**Background**
Foundries, press shops and body plants move castings, dies and welded parts too heavy for two people. Their system integrators want a floor-mounted six-axis handling arm for such loads. We sell through dealers, who install the arm and service it with hand tools and a crane. We are a machine builder with our own machining and assembly shop. We have no gear-tooth grinder, and two fitters build each robot.

**Goals**
- Carry 150 kg, with its centre of gravity on the tool face's centre line and up to 200 mm ahead of it.
- Reach 2,665 mm from the base's turning axis to the wrist centre.
- At 1.8 m from that axis, pick with the tool face pointing down 0.3 m above the floor, and place with it level at 2.2 m.
- Turn through at least 280° on the base.
- Move the base and arm joints at 75°/s or more, and the wrist joints at 100°/s or more.
- Return to a taught point within ±0.3 mm.
- Hold the load when power fails.

**Constraints**
- 300 robots a year.
- Works cost of at most 30,000 dollars, without the control cabinet.
- Mass of at most 1,400 kg.
- Base plate within 800 mm square, held by M20 floor anchors.
- Existing grippers must fit: ISO 9409-1-125-6-M10, with six M10 threads on a 125 mm circle, an 80 mm centring recess and a 10 mm pin hole.
- 400 V three-phase supply; the cabinet stands apart.
- Dusty halls at 5 to 40 °C. No grease may drip on the work.
- Two shifts a day for ten years.

**Design reasoning**

## What 150 kg asks of each joint

I number the joints J1 (base) to J6 (tool face). The load weighs 1,472 N and its centre lies 420 mm beyond the wrist centre: 220 mm to the tool face, then the brief's 200.

The lower arm is 1,225 mm long. The forearm is 1,085 mm, set 210 mm above the elbow joint, so the wrist centre lies 1,105 mm from J3. The shoulder stands 372 mm ahead of J1, which gains reach without loading J2; at 335 mm the arm would fall 36 mm short, as J2 stops at 76°.

With everything stretched forward, load and links ask about 9 kN m of the shoulder (link masses estimated). That moment decides the layout.

## Choosing the layout

| Choice | Alternative | Why it loses |
|---|---|---|
| Spring balancer at J2 | Larger drive alone | 9 kN m needs 1.8 times the chosen reducer's rating and a 55 N m motor, not 35; the cost aim rules it out |
| | Counterweight | Matching the springs' 5.7 kN m from 1 m behind J2 takes 580 kg; the robot would weigh about 1,700 kg |
| | Gas cylinder | Recharging needs more than hand tools |
| J3 drive at the elbow | Drive at the shoulder, with a parallel bar | Saves 68 kg × 9.81 × 1.19 m = 0.8 kN m at J2, but at full reach the bar is 25° from dead centre and its force is 2.4 times that with the forearm square |
| Wrist motors above the elbow joint | Motors at the wrist | Three at 6.3 kg add 0.2 kN m to J3, which has only that much spare |
| J1 motor beside the axis | Motor on the axis | It blocks the way of the cables |

## The balancer

The rod pulls on a lug 222 mm from J2, and the can rocks on trunnions 638 mm behind it. Leaning either way draws the rod out, by up to 210 mm. Three nested springs, together about 85 N/mm, pull 8 kN with the arm upright and 8 + 0.085 × 210 = 26 kN at 76° forward. There the lever is 220 mm: 5.7 kN m.

The drive's hardest static point is nearer 36° forward. Load 3.3 and links about 3.6, less springs 13.4 kN × 0.177 m = 2.4, leave 4.5 kN m. With the load at the wrist centre, it is 3.9.

The rod's weakest section is the 19.5 mm thread relief: 26,000 / 299 = 87 MPa, notch not counted. The middle spring's shear stress swings by about 480 MPa over the full stroke, so all three are shot peened. It is wound left-handed between two right-handed ones, so that coils cannot catch.

## Torque asked and torque given

| Joint | Asked, static (N m) | Motor × ratio × 0.85 | Reducer rating |
|---|---|---|---|
| J1 | inertia only | 28.4 × 156 × 0.85 = 3,766 | 3,136 |
| J2 | about 4,500 | 35 × 192.75 × 0.85 = 5,734 | 4,900 |
| J3 | 2,240 load + up to 1,300 links | 28.4 × 185 × 0.85 = 4,466 | 3,724 |
| J4 | 618 load + up to 70 | 6.37 × 142 × 0.85 = 769 | 784 |
| J5 | 618 load + up to 70 | 6.37 × 143.7 × 0.85 = 778 | 784 |
| J6 | inertia only | 6.37 × 76.5 × 0.85 = 414 | 412 |

J1 and J3 share one motor, and the wrist uses three alike, which serves the cost aim.

## Living without a gear grinder

Our hobbed teeth harden with some distortion, so each gear has 0.12 mm taken off its teeth. I therefore buy cycloidal reducers and put every gear of ours on the motor side, where the ratio divides the play. At J1, 0.24 mm on a 130 mm pitch radius, divided by 36, is 0.14 mm at full reach.

J6 is the weak one. Two spur meshes with an idler, two mitre pairs and the motor's pair leave about 0.045°, or 0.16 mm at 200 mm from the tool's axis.

## Links and their joints

The lower arm is one-sided, 120 mm thick and about 240 mm wide at its waist. Even the shoulder's whole 9 kN m on roughly 450 cm³ there, slots taken out, is 20 MPa, or at most 60 at a slot's edge, against a fatigue strength of about 180 for soft ductile iron. A 25 mm steel flange clamps each end to its reducer with 27 M10 and 9 M12 screws. The M10s alone hold 27 × 38 kN × 0.15 × 0.098 m = 15 kN m by friction, above J2's peak of 12.25.

The forearm is a 135 mm tube with a 9 mm wall at mid-length, thicker toward its ends. Three nested shafts run through it. Since the reducers sit at the far end, J4's tube carries only 1,960 / 77 = 25 N m at peak, and the others less. The controller must correct the coupling between the wrist joints.

The swinging body hangs on the J5 reducer on one side and a slim cheek with a ball bearing on the other.

## Making 300 a year

| Pieces | Material | Process |
|---|---|---|
| Base, turret, lower arm, elbow, balancer can, forearm, wrist castings | ductile iron | sand cast, machined |
| Joint flanges, bearing plate, output ring, tool flange | C45 | turned, drilled |
| Balancer front plate, rod eye, stop dog | C45 | milled |
| Balancer rod | 42CrMo4 | turned, hard chromed |
| Springs | 54SiCr6 | coiled, ends ground, peened |
| Eleven spur gears | 16MnCr5 | hobbed, case hardened, bores or pilots ground |
| J4 tube; J5 tube and J6 shafts | S355; C45 | turned, keyseats milled |
| Swing cover; wrist cheek | A356; 6061-T6 | sand cast; milled from plate |
| Connector plate, lid; cable clamps | S235; stainless 304 | laser cut; clamps also bent |

At 300 a year, patterns cost less per robot than welding and stress relieving hollow links. Casting asks for draft, mostly 3 mm of machining stock, and core supports: six slots through the lower arm carry its core. Whether our machines have the hours for 300 has still to be worked out.

The J2 and J3 input gears ride on the motor shafts alone. The pilots of motor and reducer are therefore ground in line in turret and elbow.

Reducers, braked motors, mitre gears, bearings, seals and buffers are bought.

## Cables through a turning base

Six power and six encoder cables rise through an 88 mm bore in J1. About a metre of cable between the base's and the turret's clamps takes the twist of ±160°. Four cables end at the turret; eight climb the lower arm in a fabric sleeve. None enters the forearm. Threaded pads there take the user's gripper lines.

## Building and servicing it

1. Bolt the J1 reducer under the turret, lower both onto the base, and bolt up from below.
2. Add the J1 and J2 drives, the lower arm and the balancer.
3. Add the elbow, then the forearm built up on the bench, the wrist motors and the wrist.
4. Fit the outer cables, grease and set the zeros with pins. J6's two-pin gauge is stepped by 1 mm, as the tool flange stands out so far beyond the housing.

Two M12 jacking screws under the can's rear cap take the springs off the lug pin. Changing the J1 reducer means unbolting the robot and lifting it onto stands, as the screws sit below. The stands aren't drawn yet, and nobody may work under it on the hook.

## Check against the brief

| Target | Verdict |
|---|---|
| 150 kg, 200 mm ahead | Not shown: J2 and J3 have only 5 to 8% to spare, on estimated link masses; these must be worked out from the model, as must the tilting loads on the reducers' bearings, and the arm then tested |
| Reach 2,665 mm | Met: J2 stops at 76°, so 372 + 1,225 × sin 76° + 1,105 = 2,666 mm; the shoulder so far ahead adds a little to J1's tilting load |
| Low pick, high place | Met: J2 45° and 8° forward (of 76°), J3 25° folded (of 74°) and 18° open (of 85°) |
| Turn 280° | Met: 320° |
| Speeds | Met by gearing: 88 to 110°/s and 120 to 220°/s; acceleration to be tested |
| ±0.3 mm | To be tested |
| Hold on power loss | To be tested; every motor has a brake, but its holding torque isn't specified yet: J2's needs at least 4,500 / 192.75 = 23 N m, J3's 3,540 / 185 = 19 |
| 1,400 kg | Met by estimate: 1,200 kg; to be weighed |
| Base plate, anchors | Met: 700 × 640 mm, eight M20; their pull in an emergency stop is still to be worked out |
| Tool face, 400 V | Met: grippers centre in the recess or on the flange's outside, which is the standard's 160 mm; a smaller flange would shut out those that centre on it. The motors are 400 V ones |
| Dust, heat, no drips | To be tested; lip seals, O-rings and a gasket close the gears' grease rooms. Bushes alone wouldn't hold the balancer rod's grease, so a double-lipped wiper seal, against dust and grease alike, lies ahead of the front bush, which it shortens to 33 mm; the rear bush opens into the can, whose vents still need a dust filter |
| Ten years | Not shown: the fatigue of springs and rod threads, and the reducers' life at their mean load, must be worked out; then tests, springs first |
| Two fitters; service by dealers | To be tested on the first build |
| 30,000 dollars | Not costed; quotes and shop hours must be added up before release. Springs, shared motors and sand castings serve it |

At the drives' peak torque the end stops of J2 and J3 have 19 to 24 MPa on the rubber, and up to about 32 where the weight pushes the same way. The buffers' maker must say whether it bears that, or they must grow. They don't stop a runaway at full speed and reach. As that can start in the controller itself, each arm's cabinet has separate safety-rated limits on position and speed, which cut the drives and drop the brakes, and the motors are bought with encoders rated to feed them. No arm may be sold without both. The angle in which the brakes stop the arm has to be worked out and tested, and may cost speed near the stops. The foundry must prove the first castings sound.

design.py (build123d, millimetres) builds the pieces and their assembly, and ends with product, the parts list, where each made piece names the folder of its shop programs. Part 1 of 5:

FILE: design.py
"""Six-axis heavy arm with a spring balancer: 150 kg at 2,665 mm. It faces -x; the lower arm is on the side -y."""

import contextlib
import functools
import math
from types import SimpleNamespace as Sizes

from build123d import *


# ---------------------------------------------------------------- axes
J2_X, J2_Z = -372, 602
ARM_LENGTH = 1225
ELBOW_OFFSET = 210
FOREARM_LENGTH = 1085
WRIST_LENGTH = 220
ARM_LEAN = 33.3
FOREARM_DIP = 4
J1_RANGE, J4_RANGE, J5_RANGE, J6_RANGE = 160, 200, 120, 360
J2_FORWARD, J2_BACK = 76, 60  # from upright
J3_FOLD, J3_OPEN = 74, 85  # from square to the lower arm
PAYLOAD = 150

# ---------------------------------------------------------------- shop sizes
STOCK = 3  # machining stock on castings
DRAFT = 1.5
LEAD = 0.8  # lead-in of bores and spigots
PILOT_PLAY = 0.04  # comes off the spigot
PITCH = {3: 0.5, 4: 0.7, 5: 0.8, 6: 1, 8: 1.25, 10: 1.5, 12: 1.75, 16: 2, 24: 3}
TAP_DRILL = {3: 2.5, 4: 3.3, 5: 4.2, 6: 5, 8: 6.8, 10: 8.5, 12: 10.2, 16: 14, 24: 21}
CLEARANCE = {3: 3.4, 4: 4.5, 5: 5.5, 6: 6.6, 8: 9, 10: 11, 12: 13.5, 16: 17.5, 20: 22}
HEAD = {3: 5.5, 4: 7, 5: 8.5, 6: 10, 8: 13, 10: 16, 12: 18, 16: 24, 20: 30}
COUNTERBORE = {4: 8, 5: 10, 6: 11, 8: 14.5, 10: 17.5, 12: 20, 16: 26}
DRILL_POINT, JIG_POINT = 140, 118  # on mill and lathe; on the radial drill
MILL_R = 10  # what the 20 mm end mill leaves in a corner
PLUG, DRAIN = Sizes(d=10, pitch=1, long=8, tight=6), Sizes(d=16, pitch=1.5, long=10, tight=8)  # taper plugs to DIN 906; tight: how far one goes in
DOWEL, LONG_DOWEL = (8, 16), (8, 28)  # they clock the parts of a link
DOWEL_PRESS = 0.02  # a large dowel's hole is reamed so much under size, P7, in the part that keeps it
DOWEL_SLIP = 0.05  # a dowel's hole is reamed so much over size in the part that goes on over it
DOWEL_SLOT = Sizes(play=0.04, travel=1)  # a bought carrier is centred by its pilot, so its dowel only clocks it, in a radial slot; travel: each way
# An axis is at zero when a pin passes both its reamed holes, or at J1 and J6 a gauge with two pins enters them: lower arm upright, forearm square to it, wrist straight
ARM_PIN, WRIST_PIN = 8, 6
J1_ZERO, J5_ZERO, J6_ZERO = (176, 310), 42, 60  # heights on the far side; radius; angle
J2_ZERO, J3_ZERO = (186, 135), (158, 284)  # radius and angle


def polar(r, angle, x=0.0, y=0.0):
    return x + r * math.cos(math.radians(angle)), y + r * math.sin(math.radians(angle))


def sliding(d):
    """A large spigot, with the play that its milled bore asks."""
    return d - round(0.06 + d / 3000, 2)


def half_it7(d):
    return 0.02 if d <= 250 else 0.03


def shaft_h7(d):
    """The spigot of a bought motor or reducer, in the middle of its tolerance."""
    return d - half_it7(d)


def hole_h7(d):
    """The bore that takes it, likewise."""
    return d + half_it7(d)


def hole_h9(d):
    """A milled bore that takes it where no gears depend on the centring."""
    return d + 3 * half_it7(d)


def housed(bearing):
    """The seat of an outer ring: K7 for the small ones, N7 for the others."""
    return bearing[1] - (0.01 if bearing[1] < 40 else 0.02 if bearing[1] <= 50 else 0.03)


def floating(bearing):
    """The seat of an outer ring that slides along it, or that a circlip holds: H7."""
    return bearing[1] + 0.01


def tight(bearing):
    """The journal of an inner ring that is pressed on: k5."""
    return bearing[0] + 0.01


def ring(d, count, start=0.0):
    """Places on a bolt circle."""
    return [polar(d / 2, start + 360 * k / count) for k in range(count)]


def clusters(d, count, step, start=90):
    """Three groups of places on a bolt circle, between the cranks of a reducer."""
    return [polar(d / 2, start + 120 * g + step * (k - (count - 1) / 2)) for g in range(3) for k in range(count)]


def corners(a, b):
    return [(a, b), (-a, b), (-a, -b), (a, -b)]


# ---------------------------------------------------------------- bought units
# Motors: z runs along the shaft from the flange face. The flanges are the usual 180 and 100 mm squares of servo motors.
BIG_MOTOR = Sizes(frame=180, flange=20, body=215, cap=120, length=258, pilot=114.3, spigot=4, screw=12, screws=ring(200, 4, 45), shaft=35, shoulder=12, tip=79,
                  key=(10, 8), end_screw=8, sockets=(120, 185), plugs=(40, 17), kw=4.4, torque=28.4, peak=71, grams=(17500, 5500))
LONG_MOTOR = Sizes(**vars(BIG_MOTOR) | dict(body=251, length=294, sockets=(156, 221), kw=5.5, torque=35, peak=87.5, grams=(21500, 7000)))
SMALL_MOTOR = Sizes(frame=100, flange=12, body=138, cap=82, length=178, pilot=95, spigot=5, screw=8, screws=ring(115, 4, 45), shaft=19, shoulder=10, tip=45,
                    key=(6, 6), end_screw=6, sockets=(70, 126), plugs=(23, 17), kw=2, torque=6.37, peak=19.1, grams=(5000, 1300))
SOCKET_D, SOCKET_HIGH, SOCKET_THREAD, PLUG_HIGH, PLUG_AXIS, PLUG_REACH = 26, 20, 9, 34, 23, 30  # of size M23
# By their threads. A motor's two sockets differ in size and insert, so that no power plug fits an encoder
CONNECTORS = {17: Sizes(pitch=1, larger=0.9, kind="signal", rating="12 poles, 60 V 3 A", grams=60), 23: Sizes(pitch=1, larger=1, kind="power", rating="6 poles, 630 V 30 A", grams=110),
              40: Sizes(pitch=1.5, larger=1.7, kind="power", rating="6 poles, 630 V 70 A", grams=420)}
MOTOR_RPM, EFFICIENCY = 3000, 0.85

# Bearings: bore, outside, width. All have two seals but the 6903 and 6203, which run in the grease of the J6 train
B6803, B6903, B6003, B6203 = (17, 26, 5), (17, 30, 7), (17, 35, 10), (17, 40, 12)
B6807, B6907, B6911, B6008, B3207 = (35, 47, 7), (35, 55, 10), (55, 80, 13), (40, 68, 15), (35, 72, 27)
BORE_CLIPS = {B6203: (42.5, 1.75, 35), B3207: (75, 2.5, 63), B6911: (83.5, 2.5, 70)}  # DIN 472, by the bearing that it holds: groove, thickness, inside
FLOAT = 1.5  # the room of a floating outer ring on a drive tube, each way, and on the J6 shaft, forward
NA4907, RNA4907 = (35, 55, 20), (42, 55, 20)  # needle bearings, with an inner ring and without
NEEDLE_PROUD = 0.5  # the inner ring of a sealed needle bearing stands out so far on each side

# Cycloidal reducers: stations run inward from the output face. nose, flange and tail are (diameter, where it starts); tail_seal is (cord, station).
# Those of J5 and J6 carry their input shafts, and with them the mitre gears, on two ball bearings: (size, station).
ARM_HOLES = [(10, 21, clusters(196, 9, 12)), (12, 23, clusters(152, 3, 20))]
J1_REDUCER = Sizes(out=340, nose=(400, 14), flange=(455, 50), tail=(390, 104), end=112, rear=98, hollow=112, pinion=150, planet=(131, 100, 110), ratio=36, rated=3136,
                   case_screw=12, case_holes=ring(424, 20, 9), sunk=12, out_holes=[(16, 26, ring(290, 16, 11.25))], dowels=[(145, 0)], seal=250, tail_seal=(3, 107.5), grams=(36000, 41000, 3000))
J2_REDUCER = Sizes(out=253, nose=(284, 14), flange=(325, 45), tail=(284, 73), end=109, rear=111, hollow=34, pinion=28, planet=(70, 113, 127), ratio=192.75, rated=4900,
                   case_screw=12, case_holes=ring(305, 24, 7.5), sunk=0, out_holes=ARM_HOLES, seal=124, tail_seal=(3, 87), grams=(20000, 36000, 1100))
J3_REDUCER = Sizes(out=224, nose=(253, 14), flange=(295, 45), tail=(253, 73), end=109, rear=111, hollow=34, pinion=28, planet=(62, 113, 127), ratio=185, rated=3724,
                   case_screw=12, case_holes=ring(275, 24, 7.5), sunk=0, out_holes=ARM_HOLES, seal=124, tail_seal=(3, 87), grams=(16000, 28000, 1100))
J4_REDUCER = Sizes(out=150, nose=(170, 4), flange=(204, 32), tail=(170, 68), end=76, rear=60, hollow=49, pinion=52, planet=(50, 62, 71), ratio=77, rated=784,
                   case_screw=8, case_holes=ring(186, 16, 11.25), sunk=0, out_holes=[(10, 20, ring(104, 12, 15))], seal=70, tail_seal=(2, 72), grams=(4400, 5400, 500))
J5_REDUCER = Sizes(out=124, nose=(150, 5), flange=(188, 33), tail=(150, 48), end=54, rear=45, hollow=44, pinion=40, planet=(42, 46, 54), ratio=91, rated=784, case_screw=6,
                   case_holes=ring(168, 16, 11.25), sunk=0, out_holes=[(10, 20, clusters(96, 4, 23))], dowels=[polar(36, 210)], seal=52, tail_seal=(2, 50.7),
                   bearings=[(B6907, 35), (B6807, 4)], grams=(3300, 3700, 330))
J6_REDUCER = Sizes(out=112, nose=(128, 5), flange=(156, 12), tail=(124, 51), end=58, rear=45, hollow=30, pinion=20, planet=(29, 46, 53), ratio=51, rated=412, waist=(132, 26),
                   case_screw=6, case_holes=ring(140, 12, 15), sunk=0, out_holes=[(8, 14, ring(98, 12, 15))], seal=44, tail_seal=(2, 54.5),
                   bearings=[(B6003, 35), (B6003, 4)], grams=(2600, 3100, 130))

# O-rings, squeezed by 17 to 25%
CORD = 3  # in the face of a carrier
GROOVE = {3: (2.5, 4), 2: (1.5, 2.8), 1.5: (1.15, 1.9)}  # depth and width, by cord
MOTOR_RING = 125  # the bore of the ring under a large motor's flange
CORNER_CORD, SEAL_LEAD = 1.5, 2.1  # a ring round a spigot lies in this lead-in of the bore

TUBE_SEAL, HUB_SEAL, BELL_SEAL, RING_SEAL = (100, 120, 12), (65, 85, 10), (70, 85, 7), (48, 62, 8)  # lip seals
CARTRIDGE_SEAL, REAR_SEAL, SHAFT_SEAL = (38, 62, 7), (38, 47, 7), (20, 26, 4)  # on the J5 tube, at the wrist and at the elbow; at both ends of the J6 shaft

# ---------------------------------------------------------------- base
PLATE_X, PLATE_Y, PLATE_CLIP, PLATE_TOP, FOOT_HIGH = 350, 320, 70, 38, 10
SOLE = 3  # the face of the foundation; the anchor bolts are cut off so far below it
ANCHORS = corners(213, 290) + corners(305, 205)
ANCHOR_SEAT = PLATE_TOP - 2
PIN_HOLES = corners(130, 298)  # by them the base is held on the mill, and pinned to its foundation
LIFTING = corners(259, 247)  # four M24 hoist rings lift the robot by these threads
DRUM_R, DRUM_TOP, DRUM_WALL = 276, 192, 17
BOX_Y = 164
J1_FACE, BASE_CEILING = 146, 118
J1_DRAIN = Sizes(r=112, angle=45, z=132)  # from under the reducer out through the drum
PANEL = Sizes(x=-PLATE_X, z=113, wide=280, high=136, thick=4, window=(244, 104), screws=corners(129, 60) + [(27, 60), (27, -60)],
              sockets=[(-52, -31), (-52, 31)], earth=(27.5, -30), hatch=(78, 0))
SOCKET = Sizes(flange=(140, 43), cutout=(112, 35), screws=corners(65, 16), back=18)  # a bulkhead housing of size 24B, with one lever
HATCH = Sizes(opening=(74, 88), lid=(82, 108), screws=corners(24, 49))  # the battery board comes out on its lid
BASE_EARTH = (-152, 0)
BOARD = Sizes(wide=70, high=84, thick=1.6, corner=3, holes=corners(30, 37), standoff=10, plug=(0, -30), cells=[(-26, 22), (-26, 2)], pegs=[(2.75, 6), (49.23, -6)])
J1_STOP = Sizes(x=-300, y=40, top=220, lug=35, buffer=(64, 44, 24), floor=14, screws=((-18, 0), (18, 0)))
CABLE_TUBE = Sizes(d=100, bore=88, collar=120, seat=J1_FACE - 6, top=352)  # the carrier traps its collar

# ---------------------------------------------------------------- turret
RIM_R, RIM_BOTTOM, RIM_TOP, DECK = 258, 237, 274, 350
NOTCHES, NOTCH_WIDE, NOTCH_HIGH = 20, 32, 10
J1_CASE_TOP = J1_FACE + J1_REDUCER.tail[1]
J1_GEARS = Sizes(module=2.5, pinion=24, wheel=104, bottom=280, wide=26, screws=ring(130, 8))
J1_MOTOR_Y = J1_GEARS.module * (J1_GEARS.pinion + J1_GEARS.wheel) / 2
J1_MOTOR_Z, GEAR_ROOF = 364, 322
SHOULDER_R, SHOULDER_BACK = 198, 100
DOG = Sizes(x=264, z=266, thick=40, wide=56, low=224, flange=(108, 36), screws=[(-14, 0), (14, 0)], dowels=[(-40, 0), (40, 0)], dowel=(16, 50), sunk=24)  # the dowels, shut in between dog and turret, take the blow
# Stations along y, the same at shoulder and elbow
ARM_OUTER, ARM_INNER = -280, -160
ARM_MID = (ARM_OUTER + ARM_INNER) / 2
FLANGE_FACE, FLANGE_SEAT, OUTPUT_FACE = -235, -210, -185
BOSS_FACE, MOTOR_FACE = -135, 36
CASE_SEAT = OUTPUT_FACE + J2_REDUCER.tail[1]
CHEEK, CHEEK_GAP, CHEEK_R = 30, 141, 68
NEAR_CHEEK, FAR_CHEEK = ARM_MID - CHEEK_GAP - CHEEK, ARM_MID + CHEEK_GAP + CHEEK
# Stops of J2 and J3: a dog on the lower arm meets a buffer one degree beyond the range. angle: of the buffer's face about the joint; way: the side from which
# the dog comes; r: where both start; wide: of both, radially; lug: the radial span of what backs the buffer. A buffer is hard polyurethane, bonded on a steel plate
PAD = Sizes(face=-155, long=72, plate=8, rubber=20, screws=((-6, -27), (6, -27)))  # face: its end toward the arm
PAD_THICK, PAD_END = PAD.plate + PAD.rubber, PAD.face + PAD.long
LUG_THICK, DOG_LONG = 28, 55
LUG_SEAT = Sizes(thick=23, long=15, cut=13)  # the lug's end is milled to this thickness, for the screws' heads; cut: the width that the cutter clears
J2_STOPS = [Sizes(angle=angle, way=way, r=202, wide=40, lug=(-6, 40), travel=travel) for angle, way, travel in ((28.5, 1, J2_BACK), (204.5, -1, J2_FORWARD))]
FOLD_STOP = Sizes(angle=191.5, way=1, r=217, wide=24, lug=(-6, 24), travel=J3_FOLD)
OPEN_STOP = Sizes(angle=251, way=-1, r=153, wide=32, lug=(-1, 50), travel=J3_OPEN)
TRACK = Sizes(inner=150, outer=189, start=64, walled=(112, 188), floor=PAD_END + 3, wall=25)  # the way of that dog round the J3 reducer; start and walled are angles
CHEEK_CLAMPS = [((4, 434), 3), ((212, 432), -8)]

# ---------------------------------------------------------------- lower arm: x toward its back, z from J2 toward J3
ARM_BOSS, ARM_RECESS, ARM_FLANGE = (171, 146), (152, 134), (294, 258)  # at shoulder and elbow: radius, radius, diameter
ARM_FRONT = [(-203, 800, 3500), (-220, 330, 1500)]
ARM_BACK = [(50, 345, 700), (24, 720, 2000), (62, 1050, 400)]
ARM_PARTING = FLANGE_SEAT - STOCK + 1
ARM_WALL, ARM_HOLLOW = 13, (302, 970)
RIB = [(-108, 272), (-19, 290), (-50, 680, 2000), (-20, 974), (-112, 981), (-146, 650, 2000)]
RIB_HIGH = 5
SLOTS, SLOT = [(-151, 385), (-159, 652), (-147, 919), (2, 385), (-17, 652), (-1, 919)], (84, 27)
POCKETS = [[(-186, 213), (-173, 78), (-78, 173)], [(-186, 226), (-81, 193), (-36, 183), (58, 284), (-70, 281)], [(-7, 189), (104, 157), (63, 273)],
           [(-138, 1152), (-157, 1030), (-105, 1115)], [(-93, 1106), (-68, 987), (-17, 982), (2, 1070)], [(12, 1066), (-7, 978), (38, 978)],
           [(20, 1078), (43, 992), (67, 1091)], [(-103, 1092), (-126, 990), (-78, 988)]]
INNER_POCKETS = [[(-186, 170), (-173, 78), (-138, 113)], [(-186, 228), (-74, 240), (-74, 281)], [(22, 186), (104, 157), (63, 273), (20, 222)],
                 [(-113, 155), (-97, 133), (-52, 158), (4, 166), (4, 191), (-66, 181)], POCKETS[3], [(-93, 1106), (-68, 987), (-32, 984), (-26, 1080)], POCKETS[7]]  # between the dogs
POCKET_DEEP = (40, 50)  # outer face; inner face
LUG_X, LUG_R, LUG_HALF, FORK_HALF = 222, 50, 49, 24
FORK = Sizes(floor=ARM_BOSS[0] + 3, deep=150, long=240, fall=16)  # fall: the angle by which its floor follows the boss on the lower side
ARM_CLAMPS = [((-64, 312), 0), ((-67, 958), 8)]
FLANGE_SPIGOT = (100, 8)

# ---------------------------------------------------------------- balancer: z from the trunnions toward the lug
TRUNNION_X, TRUNNION_Z = 266, 592
CAN = Sizes(d=240, wall=10, rear=-203, end=12, front=322, square=122, corner=28, boss=138, port=70, cap=104, cap_screws=ring(88, 4, 45),
            screws=corners(104, 78) + corners(78, 104), jacks=ring(90, 2))
FRONT_PLATE, SPRING_POCKET = 23, 9
PIN = Sizes(cap=70, high=9, shank=42, relief=1.5, end_play=0.3, screws=ring(55, 6))
LUG_DOWEL = Sizes(size=(4, 10), at=[polar(27.5, 30)])  # the lug pin goes in one way only
ROD_D, ROD_THREAD = 40, 24
EYE = Sizes(r=42, half=20, foot=62)
GUIDE = Sizes(d=66, body=88, bore=50, long=210, flange=122, high=14, screws=ring(100, 4, 45), bush=40)  # it guides the inner spring too, and holds the rod's grease between its bushes
ROD_WIPER = (ROD_D, GUIDE.bore, 7)  # the seal ahead of the front bush: bore, outside, depth
PISTON = Sizes(d=210, hub=20, back=-38, recess=54, face=-148)  # face: with the arm upright
# Nested springs: 8 kN together with the arm upright, 26 kN at full reach. Each is centred at both ends; sunk: its seat behind the piston's face;
# seat: how far it stands off the front plate. They are of peeled bar with ground ends, shot peened and preset
SPRING_BAR = "54SiCr6, 1600 MPa"
SPRINGS = {"Outer spring": Sizes(wire=22, outer=210, coils=9.25, free=605, hand="right", sunk=26, seat=0),
           "Middle spring": Sizes(wire=18, outer=160, coils=11.75, free=578, hand="left", sunk=22, seat=0),
           "Inner spring": Sizes(wire=13, outer=118, coils=15.75, free=593, hand="right", sunk=18, seat=GUIDE.high)}
SPRING_PLAY = 2

# ---------------------------------------------------------------- elbow and forearm: stations run forward from J3
ELBOW_R, ELBOW_TOP, ELBOW_NEAR, ELBOW_FAR = 170, 334, -152, 190
GEARBOX_REAR, GEARBOX_FRONT, GEARBOX_ROOM, GEARBOX_MOUTH = 116, 245, (134, 219), 186
WRIST_MODULE = 2
# Spur pairs behind the forearm: teeth, the motor's y, where the wheel's teeth start
J4_PAIR = Sizes(pinion=45, wheel=83, y=124, at=201, wide=14)
J5_PAIR = Sizes(pinion=38, wheel=60, y=-80, at=174, wide=18)
J6_PAIR = Sizes(pinion=24, wheel=36, y=22, at=143, wide=18)
ROOT = Sizes(d=236, hub=(100, 272), plate=257, flange=271, pilot=150, screws=ring(208, 16, 11.25), dowel=[(104, 0)])
TUBE_R, TUBE_WALL, TUBE_PADS = 67.5, 9, (365, 588)
BAND_R = TUBE_R + 2.5
BAND_FEED = Sizes(wall=13, start=6, end=16)  # the wall that feeds each band from the heavy end beside it; start and end: of its ramp, from the band's middle
BELL_R, BELL_CONE, BELL_END = 105, (644, 668), 702
J4_FACE = BELL_END + J4_REDUCER.tail[1]
RING = Sizes(d=196, end=792, pilot=130)
ZERO_PLATE = Sizes(angle=281.25, thick=2, wide=42, tip=18, start=689, taper=(722, 760), end=788, screws=(5.5, 695), pin=780)  # J4's; screws: angle to each side, station
SPOOL = Sizes(r=71, flange=806, end=872, d=180, pilot=120, screws=ring(160, 16, 11.25), dowel=[(80, 0)])
CARTRIDGE = Sizes(flange=882, pilot=100, nose=85, bearing=996, end=1030)
NECK = Sizes(flange=900, root=64, tip=53, bore=90)
J4_TUBE = Sizes(d=60, bore=42, start=195, rear=264, front=652, end=690)
HUB_SLEEVE = Sizes(long=15, press=0.02)  # the hub seal's track; press: its interference on the J4 tube
J4_LOCK = Sizes(z=685, angles=(90, 180), m=6, long=10, dog=(4, 3))  # two set screws hold the J4 input gear along the tube, with their dog points in holes of it
J5_TUBE = Sizes(d=38, bore=24, start=170, rear=202, end=1050, track=37.9)  # track: under its seals, h11
J6_BAR, STUB = 20, 17
SMALL_KEY, TUBE_KEY, THIN_KEY = (5, 5), (8, 5), (6, 4)  # DIN 6885; the tubes' thin walls take the low form

# ---------------------------------------------------------------- wrist: z runs from its centre toward the flange
BIG_MITRE = Sizes(module=2.5, teeth=32, face=13, front=39.5, back=56, bore=35, hub=56, key=THIN_KEY, keys=1)
SMALL_MITRE = Sizes(module=2.5, teeth=20, face=10, front=19.5, back=34, bore=STUB, hub=32, key=SMALL_KEY, keys=2)
SHIM = (35, 45, 0.5)  # DIN 988, as a pack that is chosen at assembly
HEAD_R, HEAD_ROOM, HEAD_FAR, J5_SEAT, HEAD_FLANGE = 62, 50, 58, -66, -49
J5_FACE = J5_SEAT - J5_REDUCER.tail[1]
TRAIN = Sizes(gear=20, idler=38, at=-137, wide=12, hub=6, bearing=119)
IDLER_HUB = Sizes(d=50, bore=35, shoulder=2, lip=4)  # it stands out beyond the teeth by the shoulder and by the circlip's lip
IDLER_Z = WRIST_MODULE * (TRAIN.gear + TRAIN.idler) / 2
THIRD_Z = 2 * IDLER_Z
SWING = Sizes(r=69, half=60, end=150, wall=11, inner=-111, floor=-128, rim=-150, cover=-161, sunk=5, turn=60,
              cover_screws=[polar(63, a) for a in (195, 245, 295, 345)] + [(x, z) for x in (-54, 54) for z in (42, 86)] + [(-36, 144), (36, 144)])
# The leg carries the J6 housing. With the cheek its joint holds 2,400 N m of J5's torque by friction alone. hollow: the radius that clears the J5 reducer;
# slip: the dowels' play in the leg, closer than elsewhere since they line up the third shaft's bearings
LEG = Sizes(start=90, end=136, hollow=96, foot=-46, screw=12, screws=[(x, z) for x in (-41, 41) for z in (103, 124)], dowel=(10, 20), dowels=[(-28, 113.5), (28, 113.5)], slip=0.03, cord=1.5)
IDLER_SHANK = 20
GASKET = (1, 0.8)  # as cut, and squeezed
CHEEK_RING = (26, 2)  # bore and cord
J6_HOUSING = Sizes(half=53, rear=74, flange=138, face=156, d=158, far=HEAD_FAR + 1, screws=[(x, z) for x in (-41, 41) for z in (104, 124)])
MITRE_ROOM = 1.5  # between the third shaft's mitre gear and the milled wall behind it
J6_FACE = J6_HOUSING.face + J6_REDUCER.tail[1]
WRIST_CHEEK = Sizes(r=46, thick=20, end=134)
TOOL = Sizes(d=160, recess=80, deep=8, screws=ring(125, 6, 30), dowel=[(62.5, 0)], pin=10)  # for tools to ISO 9409-1-125-6-M10, which centre in the recess or on the outside

# ---------------------------------------------------------------- harness
CLAMP = Sizes(r=18, thick=1.5, bend=2, wide=18, high=20, foot=40, screws=[(0, -31), (0, 31)])
LINER = Sizes(thick=20, squeeze=0.4, slit=0.6)
ELBOW_CLAMP, TOP_CLAMP = ((-200, 214), 86), (-196, -120)
BASE_CLAMP, DECK_CLAMP, CHEEK_BACK_CLAMP = (176, 22.5), 190, (-20, 510)  # J1 twists the metre of cable between the base's and the turret's
POWER_D, SIGNAL_D, SLEEVE_D = {"J1": 14, "J2": 16, "J3": 14, "J4": 10, "J5": 10, "J6": 10}, 7, 49
BUNDLE_R = 15.2  # round the eight cables that go up the arm
TURRET_AXES = ("J1", "J2")
# Where an axis's power and encoder cable lie in their bundle: radius and angle. The four of J1 and J2 make a bundle of their own
LANES = {"J1": ((8, 0), (8, 81)), "J2": ((7, 180), (8, -81)), "J3": ((8.2, 0), (2.5, 206)), "J4": ((10.2, 106), (11.7, 61)), "J5": ((10.2, 164), (11.7, 209)), "J6": ((10.2, 254), (11.7, 299))}

J3_X, J3_Z = polar(ARM_LENGTH, 90 - ARM_LEAN, J2_X, J2_Z)
LUG = polar(LUG_X, -ARM_LEAN, J2_X, J2_Z)
ROD_OUT = math.dist(LUG, (TRUNNION_X, TRUNNION_Z))  # trunnion to lug
ROD_IN = math.dist((J2_X, J2_Z), (TRUNNION_X, TRUNNION_Z)) - LUG_X  # the same with the arm upright
PISTON_FACE = PISTON.face + ROD_OUT - ROD_IN
J3_ANGLE = ARM_LEAN + FOREARM_DIP  # folded from square
ARM = Pos(J2_X, 0, J2_Z) * Rot(0, ARM_LEAN, 0)
ELBOW = Pos(J3_X, 0, J3_Z) * Rot(0, -FOREARM_DIP, 0)
FOREARM_IN_ELBOW = Location(Plane((0, 0, ELBOW_OFFSET), (0, 0, 1), (-1, 0, 0)))
FOREARM = ELBOW * FOREARM_IN_ELBOW
WRIST = FOREARM * Pos(0, 0, FOREARM_LENGTH)
BALANCER = Pos(TRUNNION_X, ARM_MID, TRUNNION_Z) * Rot(0, math.degrees(math.atan2(LUG[0] - TRUNNION_X, LUG[1] - TRUNNION_Z)), 0)


# ================================================================ planes and sketches
# A face's plane has its z pointing out of the piece, toward the tool.
def up(z, x=0, y=0):
    return Plane((x, y, z), (1, 0, 0), (0, 0, 1))


def down(z, x=0, y=0):
    return Plane((x, y, z), (1, 0, 0), (0, 0, -1))


def near(y, x=0, z=0):
    return Plane((x, y, z), (1, 0, 0), (0, -1, 0))


def far(y, x=0, z=0):
    return Plane((x, y, z), (-1, 0, 0), (0, 1, 0))


def ahead(x, y=0, z=0):
    return Plane((x, y, z), (0, -1, 0), (-1, 0, 0))


def behind(x, y=0, z=0):
    return Plane((x, y, z), (0, 1, 0), (1, 0, 0))


def radial(r, angle, z):
    return Plane((*polar(r, angle), z), (0, 0, 1), (*polar(1, angle), 0))


def mirrored(places):
    """The same places, as the plane of the opposite face counts them."""
    return [(-x, y) for x, y in places]


def spun(places, angle, x=0, y=0):
    return [polar(math.hypot(*p), angle + math.degrees(math.atan2(p[1], p[0])), x, y) for p in places]


class Boss(tuple):
    """(x, y, r) of a circle that an outline wraps, anticlockwise."""


def outline(items):
    """A face from corners (x, y), rounded corners (x, y, r) and bosses, taken anticlockwise."""
    lines = []
    for a, b in zip(items, [*items[1:], items[0]]):
        ra, rb = (i[2] if isinstance(i, Boss) else 0 for i in (a, b))
        p, q = Vector(*a[:2]), Vector(*b[:2])
        out = (q - p).normalized().rotate(Axis.Z, -math.degrees(math.acos((ra - rb) / (q - p).length)))
        lines.append([p + out * ra, q + out * rb])
    arcs = []
    for item, before, after in zip(items, [lines[-1], *lines], lines):
        u, v = (before[1] - before[0]).normalized(), (after[1] - after[0]).normalized()
        if len(item) > 2 and not isinstance(item, Boss):
            back = item[2] * math.tan(math.radians(u.get_angle(v)) / 2)
            before[1], after[0] = before[1] - u * back, after[0] + v * back
        arcs.append([Edge.make_tangent_arc(before[1], u, after[0])] if len(item) > 2 else [])
    face = Face(Wire([e for arc, line in zip(arcs, lines) for e in (*arc, Edge.make_line(*line))]))
    assert face.is_valid, "a corner's radius is too large for its sides"
    return face


def rounded(places, r):
    return outline([(x, y, r) for x, y in places])


def oblong(wide, high, r, x=0, y=0):
    return rounded([(x + a, y + b) for a, b in corners(wide / 2, high / 2)], r)


def disc(r, x=0, y=0):
    return Face(Wire.make_circle(r, up(0, x, y)))


def grown(face, by):
    return Face(face.outer_wire().offset_2d(by))


def prism(face, on, start, end, draft=0.0, edge=0.0):
    """The face drawn from one height over the plane to another; it narrows by the draft, and its far edge is rounded."""
    face = face if face.normal_at().Z > 0 else -face
    way = Vector(0, 0, abs(end - start))
    solid = Solid.extrude_taper(face, way, draft) if draft else Solid.extrude(face, way)
    if edge:
        solid = solid.fillet(edge, solid.faces().sort_by(Axis.Z)[-1].edges())
    return on.offset(start).location * (solid if end > start else solid.mirror(Plane.XY))


def slab(face, on, low, high, edge=0.0, draft=0.0, parting=None):
    """A cast wall with rounded edges, drafted both ways from its parting."""
    parting = (low + high) / 2 if parting is None else parting
    return prism(face, on, parting, high, draft, edge).fuse(prism(face, on, parting, low, draft, edge))


def lathed(profile, on=Plane.XY):
    """The solid of revolution of a profile (r, z) or (r, z, rounding) about the plane's z."""
    return on.location * Solid.revolve(Plane.XZ.location * outline(profile), 360, Axis.Z)


def swept(profile, first, last, on):
    """The same between two angles."""
    return on.location * Solid.revolve(Plane.XZ.location * outline(profile), last - first, Axis.Z).rotate(Axis.Z, first)


def apex(r, z, way):
    """Where a cast end face that leaves (r, z) with its draft meets the axis."""
    return 0, z + way * r * math.tan(math.radians(2 * DRAFT))


def roof(on, reach):
    """What the draft takes from the stock on an end face, which is pulled along its x."""
    ridge = 1.8 + reach * math.tan(math.radians(1.2))
    return prism(outline([(-reach, 1.8), (0, ridge), (reach, 1.8), (reach, 20), (-reach, 20)]), Plane(on.origin, on.x_dir, -on.y_dir), -reach, reach)


def rod(d, start, end, on=Plane.XY, at=(0, 0)):
    return on.location * Solid.make_cylinder(d / 2, abs(end - start), up(min(start, end), *at))


def sleeve(inner, outer, start, end):
    return lathed([(inner / 2, start), (outer / 2, start), (outer / 2, end), (inner / 2, end)])


def block(x0, x1, y0, y1, z0, z1):
    return Solid.make_box(x1 - x0, y1 - y0, z1 - z0, up(z0, x0, y0))


GATHERED = []


def cut(*solids):
    if GATHERED:
        GATHERED[-1].extend(solids)
    else:
        add(list(solids), mode=Mode.SUBTRACT)


def join(*solids):
    GATHERED[-1].extend(solids)


@contextlib.contextmanager
def together(mode=Mode.ADD):
    """The walls in this block are joined to the casting in one step."""
    GATHERED.append([])
    yield
    add(GATHERED.pop(), mode=mode)


def machining():
    """The features in this block are taken from the casting in one step."""
    return together(Mode.SUBTRACT)


# ================================================================ machined features
# Each cuts the piece being built, and is noted in the piece's list, from which its programs are written.
NOTED, FEATURES = [], {}


def features(part):
    return FEATURES[id(part)]


def piece(make):
    @functools.cache
    @functools.wraps(make)
    def made(*sizes):
        NOTED.append([])
        part = make(*sizes)
        FEATURES[id(part)] = NOTED.pop()
        return part
    return made


def note(kind, name, on, **sizes):
    NOTED[-1].append(Sizes(kind=kind, name=name, on=on, **sizes))


def faced(name, on, wide, high, stock=STOCK, walled=False):
    """A flat face; walled if something stands beside it."""
    cut(prism(oblong(wide, high, MILL_R), on, 0, stock + 1))
    note("face", name, on, wide=wide, high=high, stock=stock, walled=walled)


def seat(name, on, d, cored=0, stock=STOCK, places=((0, 0),)):
    """A round face, sunk into the casting; cored is the hole that it has in its middle."""
    cut(*[rod(d, 0, stock + 1, on, at) for at in places])
    note("seat", name, on, d=d, cored=cored, stock=stock, places=places)


def spigot(name, on, d, high, face, stock=STOCK):
    """A spigot that stands on a round face."""
    cut(lathed([(d / 2, 0), (face / 2, 0), (face / 2, high + 1), (d / 2 - LEAD - 1, high + 1), (d / 2, high - LEAD)], on))
    note("spigot", name, on, d=d, high=high, face=face, stock=stock)


def bore(name, on, d, depth, cored=None, lead=LEAD, fit=True, ground=False):
    mouth = [(d / 2, -lead), (d / 2 + lead, 0)] if lead else [(d / 2, 0)]
    cut(lathed([(0, -depth), (d / 2, -depth), *mouth, (0, 0)], on))
    note("bore", name, on, d=d, depth=depth, cored=d - 2 * STOCK if cored is None else cored, lead=lead, fit=fit, ground=ground)


def undercut(name, on, d, face):
    """The back of a flange, cut from outside."""
    cut(on.location * sleeve(d, face + 4, 0, 6))
    note("undercut", name, on, d=d, face=face)


def groove(name, on, d, root, wide):
    """A groove in or on the diameter d, from the plane inward."""
    cut(on.location * sleeve(min(root, d - 1), max(root, d + 1), -wide, 0))
    note("groove", name, on, d=d, root=root, wide=wide)


def clip_groove(size, start):
    """For the circlip in front of a bearing that starts at that station."""
    root, thick, _ = BORE_CLIPS[size]
    groove("circlip groove", down(start + size[2]), size[1], root, thick + 0.1)


def ring_groove(name, on, d):
    """In a face, for an O-ring of that bore."""
    deep, wide = GROOVE[CORD]
    cut(on.location * sleeve(d + CORD - wide, d + CORD + wide, -deep, 0))
    note("channel", name, on, d=d + CORD, wide=wide, depth=deep)


def ground(name, d, start, end):
    """A stretch of a shaft that is ground to its own size."""
    cut(sleeve(d, d + 1, start, end))
    note("ground", name, Plane.XY, d=d, start=start, end=end)


def point(d, angle=DRILL_POINT):
    return d / 2 / math.tan(math.radians(angle / 2))


def holes(name, on, places, d, depth, steps=(), jig=False, **more):
    """Drilled holes; steps are the wider parts (diameter, depth) at the mouth."""
    profile = [(0, -depth - point(d, JIG_POINT if jig else DRILL_POINT)), (d / 2, -depth)]
    for wide, deep in steps:
        profile += [(profile[-1][0], -deep), (wide / 2, -deep)] if deep < depth else []
        profile += [] if deep < depth else [(wide / 2, -depth)]
    tool = lathed([*profile, (profile[-1][0], 0), (0, 0)])
    cut(*[on.location * Pos(*at) * tool for at in places])
    note("holes", name, on, places=places, d=d, depth=depth, **{"tap": None, "fine": None, "sunk": None, "ream": None, **more})


def drilled(name, on, places, m, through, sunk=0):
    """Clearance holes for screws of size m, with their heads sunk so far."""
    counterbore = (COUNTERBORE[m], sunk) if sunk else None
    holes(name, on, places, CLEARANCE[m], through + 0.5, [counterbore] if sunk else [], sunk=counterbore)


def tapped(name, on, places, m, depth, through=False, drill=0, jig=False):
    """Threads of that depth, drilled two and a half pitches deeper, or as deep as drill."""
    depth += 2.2 * PITCH[m] * through
    holes(name, on, places, TAP_DRILL[m], drill or round(depth + 2.5 * PITCH[m], 1), [(m, depth)], jig, tap=(m, depth))


def plugged(name, on, places, drill, plug=PLUG, jig=False):
    """For taper plugs. The thread ends inside the wall, so that none can be wound through."""
    depth = plug.tight + 2.5 * plug.pitch
    holes(name, on, places, plug.d - plug.pitch, drill, [(plug.d, depth)], jig, tap=(plug.d, depth), fine=plug.pitch)


def reamed(name, on, places, d, depth, jig=False):
    """The mill drills a millimetre deeper than it reams; in a jig both tools go to one stop."""
    holes(name, on, places, round(d - 0.2, 1), depth + (0 if jig else 1), [(d, depth)], jig, ream=(d, depth))


def doweled(on, places, depth=DOWEL[1] / 2, jig=False, play=0):
    reamed("dowel holes", on, places, DOWEL[0] + play, depth + 0.5, jig)


def slot(name, on, wide, depth, ends):
    """Milled slots with round ends, each between two centres."""
    cut(*[prism(outline([Boss((*a, wide / 2)), Boss((*b, wide / 2))]), on, 0, -depth) for a, b in ends])
    note("slot", name, on, wide=wide, depth=depth, ends=ends)


def dowel_slot(on, places):
    """It points at the plane's origin, which is the pilot's centre."""
    ends = [[polar(way * DOWEL_SLOT.travel, math.degrees(math.atan2(y, x)), x, y) for way in (-1, 1)] for x, y in places]
    slot("slot of the dowel", on, DOWEL[0] + DOWEL_SLOT.play, DOWEL[1] / 2 + 0.5, ends)


def keyseat(name, d, key, start, end, count=1):
    """A keyseat on the side +x of a shaft, and a second one opposite."""
    for on in (behind(d / 2), ahead(-d / 2))[:count]:
        slot(name, on, key[0], key[1] * 0.6, [((0, start + key[0] / 2), (0, end - key[0] / 2))])


def keyway_top(d, key):
    return round(d / 2 + key[1] * 0.4 + 0.3, 1)


def keyway(d, key, start, end, count=1):
    top = keyway_top(d, key)
    cut(block(-top * (count - 1), top, -key[0] / 2, key[0] / 2, start, end))
    note("keyway", "keyway", Plane.XY, wide=key[0], to=top, start=start, end=end, count=count)


def plate(name, face, on, thick):
    """A plate that is milled all round, below the plane."""
    add(prism(face, on, 0, -thick))
    note("plate", name, on, face=face, thick=thick)


def contour(steps, way, chamfer, tapers=()):
    """The line (r, z) of diameters (d, z where it starts) ... (z where the last ends), with its outside corners broken; at the stations tapers they lead a lip seal on."""
    line = []
    for k, (d, z) in enumerate(steps[:-1]):
        end = steps[k + 1][-1]
        proud = [(d - steps[j][0]) * way / 2 if 0 <= j < len(steps) - 1 else 99 for j in (k - 1, k + 1)]
        a, b = (min(chamfer, p / 2) if p > 0 and d else 0 for p in proud)
        lead = round(0.8 + d / 70, 1)
        (a, long_a), (b, long_b) = ((lead, 2.1 * lead) if at in tapers else (c, c) for c, at in ((a, z), (b, end)))
        line += [(d / 2 - way * a, z)] * (a > 0) + [(d / 2, z + long_a), (d / 2, end - long_b)] + [(d / 2 - way * b, end)] * (b > 0)
    return line


def turned(outside, inside=None, chamfer=0.5, tapers=()):
    """A turned piece from the steps of its outside and of its bore."""
    inside = inside or [(0, outside[0][1]), outside[-1]]
    add(lathed(contour(outside, 1, chamfer, tapers) + contour(inside, -1, chamfer)[::-1]))
    note("turned", "profile", Plane.XY, outside=outside, inside=inside, chamfer=chamfer, tapers=tapers)


def thread(d, start, end):
    note("thread", "thread", Plane.XY, d=d, start=start, end=end)


# Off each gear's teeth. The spur gears' flanks stay as hobbed and hardened, for want of a gear grinder
BACKLASH, MITRE_BACKLASH = 0.12, 0.06


def flank(module, count, backlash):
    """Points (r, half the tooth's angle) of an involute flank, from the root to the tip."""
    pitch = module * count / 2
    base = pitch * math.cos(math.radians(20))
    roll = lambda r: math.sqrt(r * r / base / base - 1) - math.acos(base / r)
    low, tip = max(base, pitch - 0.85 * module), pitch + module
    return [(r, math.degrees((math.pi * module / 2 - backlash) / 2 / pitch + roll(pitch) - roll(r))) for r in (low, (low + tip) / 2, tip)]


def teeth(module, count, start, end):
    """Hobs the rim of a blank; a tooth stands on +x."""
    side = flank(module, count, BACKLASH)
    root = module * (count / 2 - 1.25)
    foot = min(side[0][1] + math.degrees(0.32 * module / root), 180 / count - math.degrees(0.05 * module / root))
    root_fillet = [side[0], (root + 0.2 * module, side[0][1] + math.degrees(0.09 * module / root)), (root, foot)]
    gaps = []
    for k in range(count):
        a, b = 360 * k / count, 360 * (k + 1) / count
        arcs = [[polar(r, middle + way * h) for r, h in curve] for curve in (side, root_fillet) for middle, way in ((a, 1), (b, -1))]
        over = polar(side[2][0] + module, (a + b) / 2)
        runs = [(arcs[2][2], arcs[3][2]), (arcs[1][2], over), (over, arcs[0][2])]
        gaps.append(Face(Wire([*(Edge.make_three_point_arc(*arc) for arc in arcs), *(Edge.make_line(*run) for run in runs)])))
    cut(*[prism(gap, Plane.XY, start, end) for gap in gaps])
    note("teeth", "teeth", Plane.XY, module=module, count=count, start=start, end=end)


def tip_d(module, count):
    return module * (count + 2)


# ================================================================ base
def base_plan():
    with BuildSketch() as plan:
        Circle(DRUM_R)
        add(oblong(200, 2 * BOX_Y, 14, 100 - PLATE_X + 2))
        fillet(plan.vertices().filter_by(lambda v: abs(math.hypot(v.X, v.Y) - DRUM_R) < 0.01 and v.X < 0), 50)
    return plan.face()


WELL_R = J1_REDUCER.nose[0] / 2 + 5


def base_room():
    """Open underneath, with a tunnel to the connector plate and the hole of the cable tube."""
    inner, hole = DRUM_R - DRUM_WALL, CABLE_TUBE.d / 2 - STOCK
    room = lathed([(0, -30), (inner - 1, -30), (inner, FOOT_HIGH), (inner - 4, DRUM_TOP - 26, 8), (WELL_R + 20, DRUM_TOP - 26, 8), (WELL_R + 4, BASE_CEILING - STOCK, 20),
                   (126, BASE_CEILING - STOCK), (124, BASE_CEILING + 1), (hole, BASE_CEILING + 1), (hole - 2, J1_FACE + 30), (0, J1_FACE + 30)])
    front, side = 18 - PLATE_X, BOX_Y - 20
    tunnel = outline([(front, side, 14), (front, -side, 14), (-180, -side, 10), (-232, -60, 40), (-232, 60, 40), (-180, side, 10)])
    under_buffers = prism(oblong(46, 2 * J1_STOP.y + 26, 12, J1_STOP.x + 2), Plane.XY, DRUM_TOP - 22, DRUM_TOP + 3, 5, 4)
    drain_rib = prism(oblong(90, 32, 4, WELL_R + 25), Plane.XY, BASE_CEILING - STOCK, DRUM_TOP).rotate(Axis.Z, J1_DRAIN.angle)
    return (room - drain_rib).fuse(prism(tunnel, Plane.XY, FOOT_HIGH, DRUM_TOP - 20, 2, 6), under_buffers)


def on_drum(angle, z):
    """Just clear of the drafted wall."""
    return radial(DRUM_R - (z - 10 - PLATE_TOP) * math.tan(math.radians(DRAFT)), angle, z)


DRAIN_PLUG = on_drum(J1_DRAIN.angle, J1_DRAIN.z)
BASE_CLAMPS = [Plane((*polar(BASE_CLAMP[0], a), BASE_CEILING - STOCK), (*polar(-1, a), 0), (0, 0, -1)) for a in (180 - BASE_CLAMP[1], 180 + BASE_CLAMP[1])]


@functools.cache
def base_casting():
    a, b = PLATE_X - PLATE_CLIP, PLATE_Y - PLATE_CLIP
    edge = rounded([(PLATE_X, b), (a, PLATE_Y), (-a, PLATE_Y), (-PLATE_X, b), (-PLATE_X, -b), (-a, -PLATE_Y), (a, -PLATE_Y), (PLATE_X, -b)], 8)
    with BuildPart() as base:
        add(prism(edge, Plane.XY, FOOT_HIGH, PLATE_TOP, DRAFT, 3))
        add(prism(base_plan(), Plane.XY, PLATE_TOP, DRUM_TOP, DRAFT, 7))
        # the drum's foot flows into the plate
        add(lathed([(200, PLATE_TOP), (DRUM_R + 17, PLATE_TOP), (DRUM_R + 17, PLATE_TOP + 0.5), (DRUM_R + 1, PLATE_TOP + 2, 13), (DRUM_R - 1.5, PLATE_TOP + 24), (200, PLATE_TOP + 24)]))
        for x, y in corners(1, 1):
            pad = [(186 * x, 250 * y), (280 * x, 170 * y), ((PLATE_X - 1) * x, 170 * y), ((PLATE_X - 1) * x, (b - 1) * y), ((a - 1) * x, (PLATE_Y - 1) * y), (186 * x, (PLATE_Y - 1) * y)]
            add(prism(rounded(pad[::x * y], 8), Plane.XY, FOOT_HIGH, SOLE - STOCK, 3))
        for y in (-1, 1):
            add(prism(oblong(80, 50, 6, 0, y * (PLATE_Y - 26)), Plane.XY, FOOT_HIGH, SOLE - STOCK, 3))
        add(prism(oblong(76, 2 * J1_STOP.y + 56, 8, J1_STOP.x), Plane.XY, DRUM_TOP - 1, J1_STOP.top + STOCK, 3))
        add(prism(oblong(J1_STOP.buffer[0], J1_STOP.lug, 4, J1_STOP.x), Plane.XY, J1_STOP.top, J1_STOP.top + 20, DRAFT, 2))  # it backs both buffers
        add(prism(oblong(PANEL.wide + 4, PANEL.high + 4, 8), ahead(PANEL.x, 0, PANEL.z), -20, 0))
        # the well of the reducer
        cut(lathed([(0, J1_FACE + STOCK), (J1_REDUCER.out / 2 - 4, J1_FACE + STOCK), (J1_REDUCER.out / 2 - 3, J1_FACE + 10), (WELL_R, J1_FACE + 10, 5), (WELL_R + 2, DRUM_TOP + 1), (0, DRUM_TOP + 1)]))
        cut(base_room())
        cut(prism(oblong(*PANEL.window, 6), ahead(PANEL.x, 0, PANEL.z), -30, 10))
    return base.part

@piece
def make_base():
    with BuildPart() as base:
        add(base_casting())
        with machining():
            for x, y in corners(PLATE_X - 82, PLATE_Y - 75):
                faced("foot", down(SOLE, x, y), 170, 156)
            for y in (-1, 1):
                faced("middle foot", down(SOLE, 0, y * (PLATE_Y - 26)), 84, 56)
            seat("face for the carrier screws", down(BASE_CEILING), 326, cored=246)
            drilled("carrier screws", down(BASE_CEILING), J1_REDUCER.out_holes[0][2], 16, J1_FACE - BASE_CEILING + STOCK)
            tapped("earth screw", down(BASE_CEILING), [BASE_EARTH], 6, 12)
            holes("anchor holes", down(SOLE), ANCHORS, CLEARANCE[20], PLATE_TOP - SOLE + 2)
            bore("pilot of the carrier", up(J1_FACE + 10), hole_h7(J1_REDUCER.out), 10, cored=CABLE_TUBE.d - 10)
            bore("seat of the tube's collar", up(J1_FACE), CABLE_TUBE.collar + 1, J1_FACE - CABLE_TUBE.seat, cored=CABLE_TUBE.d - 10, lead=0, fit=False)
            bore("seat of the cable tube", up(CABLE_TUBE.seat), CABLE_TUBE.d, J1_FACE - BASE_CEILING, cored=CABLE_TUBE.d - 10, lead=SEAL_LEAD)
            seat("spot faces of the anchors", up(ANCHOR_SEAT), 38, stock=2, places=ANCHORS)
            for y in (-1, 1):
                faced("pad of a buffer", up(J1_STOP.top, J1_STOP.x, y * (J1_STOP.y + 8)), 100, J1_STOP.buffer[1] + 16, walled=True)
            tapped("buffer screws", up(J1_STOP.top, J1_STOP.x), [(x, y) for x, _ in J1_STOP.screws for y in (-J1_STOP.y, J1_STOP.y)], 8, 16)
            holes("pin holes", up(PLATE_TOP), PIN_HOLES, 8, PLATE_TOP - FOOT_HIGH + 1)
            tapped("connector plate screws", ahead(PANEL.x, 0, PANEL.z), PANEL.screws, 6, 11)
            tapped("lifting threads", up(PLATE_TOP), LIFTING, 24, PLATE_TOP - SOLE, through=True)
            dowel_slot(up(J1_FACE), J1_REDUCER.dowels)
            holes("drain of the reducer", up(J1_FACE), [polar(J1_DRAIN.r, J1_DRAIN.angle)], 10, J1_FACE - J1_DRAIN.z)
            plugged("drain plug", DRAIN_PLUG, [(0, 0)], DRUM_R - J1_DRAIN.r, DRAIN, jig=True)
            reamed("zero hole", on_drum(90, J1_ZERO[0]), [(0, 0)], ARM_PIN, 12, jig=True)
            for on in BASE_CLAMPS:
                tapped("clamp screws", on, CLAMP.screws, 6, 11)
    return base.part


# ================================================================ the housing of a J2 or J3 drive
def drive_drum(r, x=0, z=0):
    """The cone that carries the motor."""
    foot = r.tail[0] / 2 + 23.5
    return lathed([(0, -BOSS_FACE - 10), (foot + 2, -BOSS_FACE - 10), (foot, 70), (123, 3 - MOTOR_FACE - STOCK), (120, -MOTOR_FACE - STOCK), (0, -MOTOR_FACE - STOCK)][::-1], near(0, x, z))


def drive_room(r, x=0, z=0):
    """The cored room of reducer and input gear."""
    flange, tail, pilot = r.flange[0] / 2 + 1 - STOCK, r.tail[0] / 2 - STOCK, BIG_MOTOR.pilot / 2 - STOCK
    return lathed([(0, BOSS_FACE - 30), (flange, BOSS_FACE - 30), (flange, CASE_SEAT - STOCK), (tail, CASE_SEAT - STOCK), (tail, -76), (tail - 5.5, -76), (tail - 7.5, -48),
                   (tail / 2 + 44, -6), (98, 2), (76, 2), (70, MOTOR_FACE - 26), (pilot, MOTOR_FACE - 26), (pilot, MOTOR_FACE + 30), (0, MOTOR_FACE + 30)], far(0, x, z))


def drive_seats(r, x=0, z=0):
    """The input gear rides on the motor's shaft alone, so the two pilots are finished on one axis: it then runs 0.05 off the reducer's at most."""
    bore("recess of the case flange", near(BOSS_FACE, x, z), r.flange[0] + 2, CASE_SEAT - BOSS_FACE, cored=r.tail[0] - 2 * STOCK, lead=0, fit=False)
    bore("pilot of the reducer", near(CASE_SEAT, x, z), hole_h7(r.tail[0]), -73 - CASE_SEAT, cored=r.tail[0] - 21, ground=True)
    tapped("case screws", near(CASE_SEAT, x, z), r.case_holes, 12, 21)
    seat("face of the motor", far(MOTOR_FACE, x, z), 252, cored=BIG_MOTOR.pilot - 2 * STOCK)
    bore("pilot of the motor", far(MOTOR_FACE, x, z), hole_h7(BIG_MOTOR.pilot), 6, lead=0.5, ground=True)
    ring_groove("groove of the motor's O-ring", far(MOTOR_FACE, x, z), MOTOR_RING)
    tapped("motor screws", far(MOTOR_FACE, x, z), BIG_MOTOR.screws, 12, 24)
    plugged("grease plugs", far(MOTOR_FACE, x, z), DRIVE_PLUGS, 12)
    holes("grease ways", far(MOTOR_FACE, x, z), DRIVE_PLUGS, 7, 46)


DRIVE_PLUGS = ring(204, 2, 90)  # fill and drain


def stop_lug(stop, x=0, z=0):
    """The lug that backs a buffer."""
    start, end = stop.lug
    lug = oblong(end - start, LUG_THICK, 3, stop.r + (start + end) / 2, -stop.way * (PAD_THICK + LUG_THICK / 2))
    return prism(lug.rotate(Axis.Z, stop.angle), near(PAD.face, x, z), -PAD.long - 6, 0, 0, 2)


def lug_face(stop, x=0, z=0):
    """Under the middle of the buffer; its y points away from the arm."""
    out, ahead_ = (Vector(a, 0, b) for a, b in (polar(1, stop.angle), polar(stop.way, stop.angle + 90)))
    return Plane(Vector(x, PAD.face + PAD.long / 2, z) + out * (stop.r + stop.wide / 2) - ahead_ * PAD_THICK, out * stop.way, ahead_)


def lug_seat(stop, x=0, z=0):
    face = lug_face(stop, x, z).offset(-LUG_SEAT.thick)
    return Plane(face.origin, -face.x_dir, -face.z_dir)


def buffer_screws(stop, x=0, z=0):
    """Their holes, and the seat of their heads, which the side of an end mill cuts across the lug's back."""
    middle = -stop.way * (PAD_THICK + LUG_SEAT.thick + LUG_SEAT.cut / 2)
    slot("seat of the buffer screws", near(PAD.face, x, z), LUG_SEAT.cut, LUG_SEAT.long, [spun([(stop.r + end, middle) for end in stop.lug], stop.angle)])
    holes("buffer screws", lug_seat(stop, x, z), PAD.screws, CLEARANCE[6], LUG_SEAT.thick + 0.5, jig=True)


# ================================================================ turret
@functools.cache
def turret_casting():
    trunnion, shoulder = Boss((TRUNNION_X, TRUNNION_Z, CHEEK_R)), near(0, J2_X, J2_Z)
    near_cheek = outline([(-128, DECK - 17, 6), (220, DECK - 17, 12), (285, 445, 200), trunnion, (-8, 494, 120)])
    far_cheek = outline([(-170, DECK - 17), (220, DECK - 17, 12), (285, 445, 200), trunnion, (200, 668, 500), (-50, 672, 600), (-225, 758, 60), Boss((J2_X, J2_Z, 140)), (-170, 520)])
    front = [(J2_X - 65, 470), (J2_X - 65, 430), (-282, 392, 50), (-246, DECK - 26)]
    pedestal = outline([(-156, DECK - 26), (-156, 560), (J2_X - 65, 560), *front[1:]])
    front_web = outline([*front, (-222, DECK - 26), (-267, 411, 70), (J2_X - 43, 447), (J2_X - 43, 470)])
    with BuildPart() as turret:
        add(lathed([(0, RIM_BOTTOM - STOCK), (RIM_R, RIM_BOTTOM - STOCK), (RIM_R, RIM_TOP - 2), (RIM_R - 2, RIM_TOP), (RIM_R - 7, RIM_TOP + 2), (RIM_R - 9, DECK, 16), (0, DECK)]))
        # notches and blind pockets round the rim
        notch = oblong(NOTCH_WIDE, 2 * NOTCH_HIGH, 3)
        cut(*[prism(notch, behind(RIM_R, 0, RIM_BOTTOM - 1), 2, -36).rotate(Axis.Z, 360 * k / NOTCHES) for k in range(1, NOTCHES)])
        cut(*[prism(oblong(44, 19, 4), behind(RIM_R, 0, RIM_TOP + 13), 0, -24, 5).rotate(Axis.Z, 360 * k / NOTCHES) for k in range(1, NOTCHES)])
        with together():
            # the cradle of the balancer
            join(prism(outline([(NEAR_CHEEK + 10, DECK - 16), (-240, DECK - 36), (FAR_CHEEK - 10, DECK - 36), (FAR_CHEEK - 10, DECK), (NEAR_CHEEK + 10, DECK)]), Plane.YZ, -112, 211))
            join(block(193, 211, NEAR_CHEEK + 10, FAR_CHEEK - 10, DECK - 5, DECK + 60))  # a wall ties the cheeks against the springs' pull
            join(slab(near_cheek, near(0), -NEAR_CHEEK - CHEEK, -NEAR_CHEEK, 5))
            join(slab(far_cheek, near(0), -FAR_CHEEK, CHEEK - FAR_CHEEK, 5) - prism(rounded([(-78, DECK - 40), (70, DECK - 40), (70, 470), (-62, 470)], 28), near(0), 0, 100))
            for side, y in ((near, NEAR_CHEEK), (far, FAR_CHEEK)):
                join(rod(PIN.cap + 14, -4, STOCK - 1, side(y, TRUNNION_X, TRUNNION_Z)))
            # the shoulder; its rim is chamfered
            rim, face = SHOULDER_R, -BOSS_FACE
            join(lathed([(0, SHOULDER_BACK), (rim - 4, SHOULDER_BACK), (rim, SHOULDER_BACK + 4), (rim, face - 4), (rim - 4, face), (0, face)], shoulder))
            pockets = [rounded([(-254, 366), (-241, 354), (-241, 398), (-274, 398)], 4), oblong(38, 56, 9, -200, 384)]
            join(slab(pedestal, near(0), SHOULDER_BACK + 2, face - 2, 5).cut(*[prism(pocket, near(BOSS_FACE), 5, -22) for pocket in pockets]))
            join(prism(front_web, near(0), -20, SHOULDER_BACK + 10))
            join(drive_drum(J2_REDUCER, J2_X, J2_Z))
            for stop in J2_STOPS:  # an ear carries each buffer's lug
                reach, start = stop.r + stop.lug[1] - 1, PAD_THICK + 1
                ear = [(150, -100), (reach, -start - LUG_THICK, 10), (reach, -start, 5), (150, -start)]
                join(prism(outline([(p[0], p[1] * stop.way, *p[2:]) for p in ear[::stop.way]]).rotate(Axis.Z, stop.angle), shoulder, SHOULDER_BACK + 1, face - 1), stop_lug(stop, J2_X, J2_Z))
            join(prism(oblong(DOG.flange[0] + 4, DOG.flange[1] + 4, 4), behind(DOG.x, 0, DOG.z), -24, 0))
            # ribs, gussets and the pad of the J1 motor, on the far side
            for x in (-48, 48):
                join(prism(outline([(-120, 110), (10, 110), (-20, rim - 9, 8), (-120, rim - 9)]), behind(J2_X + x, 0, J2_Z), -7, 7))
            gusset = outline([(FAR_CHEEK - 10, DECK - 10), (190, DECK - 10), (190, DECK + 14, 20), (FAR_CHEEK + 14, 640, 20), (FAR_CHEEK - 10, 640)])
            join(prism(gusset - oblong(64, 120, 24, FAR_CHEEK + 48, DECK + 36), Plane.YZ, 126, 146))
            join(prism(outline([(-120, DECK - 10), (170, DECK - 10), (170, DECK + 12, 20), (-40, 556), (-120, 556)]), Plane.YZ, -178, -158))
            join(prism(oblong(190, 2 * (RIM_R - J1_MOTOR_Y), 22, 0, J1_MOTOR_Y), Plane.XY, GEAR_ROOF + 4, J1_MOTOR_Z + STOCK))
        cut(drive_room(J2_REDUCER, J2_X, J2_Z), turret_room())
    return turret.part


def turret_room():
    """The cored room of the J1 reducer and its gears."""
    skirt, pilot = J1_REDUCER.flange[0] / 2 + 1.5 - STOCK, J1_REDUCER.tail[0] / 2 - STOCK
    hole = CABLE_TUBE.d / 2 + 3
    room = lathed([(0, RIM_BOTTOM - 30), (skirt, RIM_BOTTOM - 30), (skirt, J1_CASE_TOP - STOCK), (pilot, J1_CASE_TOP - STOCK),
                   (pilot, J1_CASE_TOP + 10), (pilot - 1, J1_CASE_TOP + 33), (214, J1_CASE_TOP + 35), (220, J1_CASE_TOP + 41), (220, GEAR_ROOF - 14), (206, GEAR_ROOF),
                   (72, GEAR_ROOF), (72, GEAR_ROOF - STOCK), (hole, GEAR_ROOF - STOCK), (hole, DECK + 20), (0, DECK + 20)])
    return room.fuse(rod(86, J1_CASE_TOP + 14, J1_MOTOR_Z + 20, at=(0, J1_MOTOR_Y)))


TURRET_PLUGS, CRADLE_DRAINS = [(-120, 80), (100, 36)], [(x, -335) for x in (-80, 6, 94, 180)]
TURRET_CLAMPS = [up(DECK, DECK_CLAMP), Plane((CHEEK_BACK_CLAMP[0], FAR_CHEEK, CHEEK_BACK_CLAMP[1]), (0, 0, 1), (0, 1, 0))]
# With a thread of the J1 motor's pad, these carry the turret while it is lowered onto the base
TURRET_LIFTING = [up(J2_Z + SHOULDER_R, J2_X, (BOSS_FACE - SHOULDER_BACK) / 2), up(TRUNNION_Z + CHEEK_R, TRUNNION_X, NEAR_CHEEK + CHEEK / 2)]
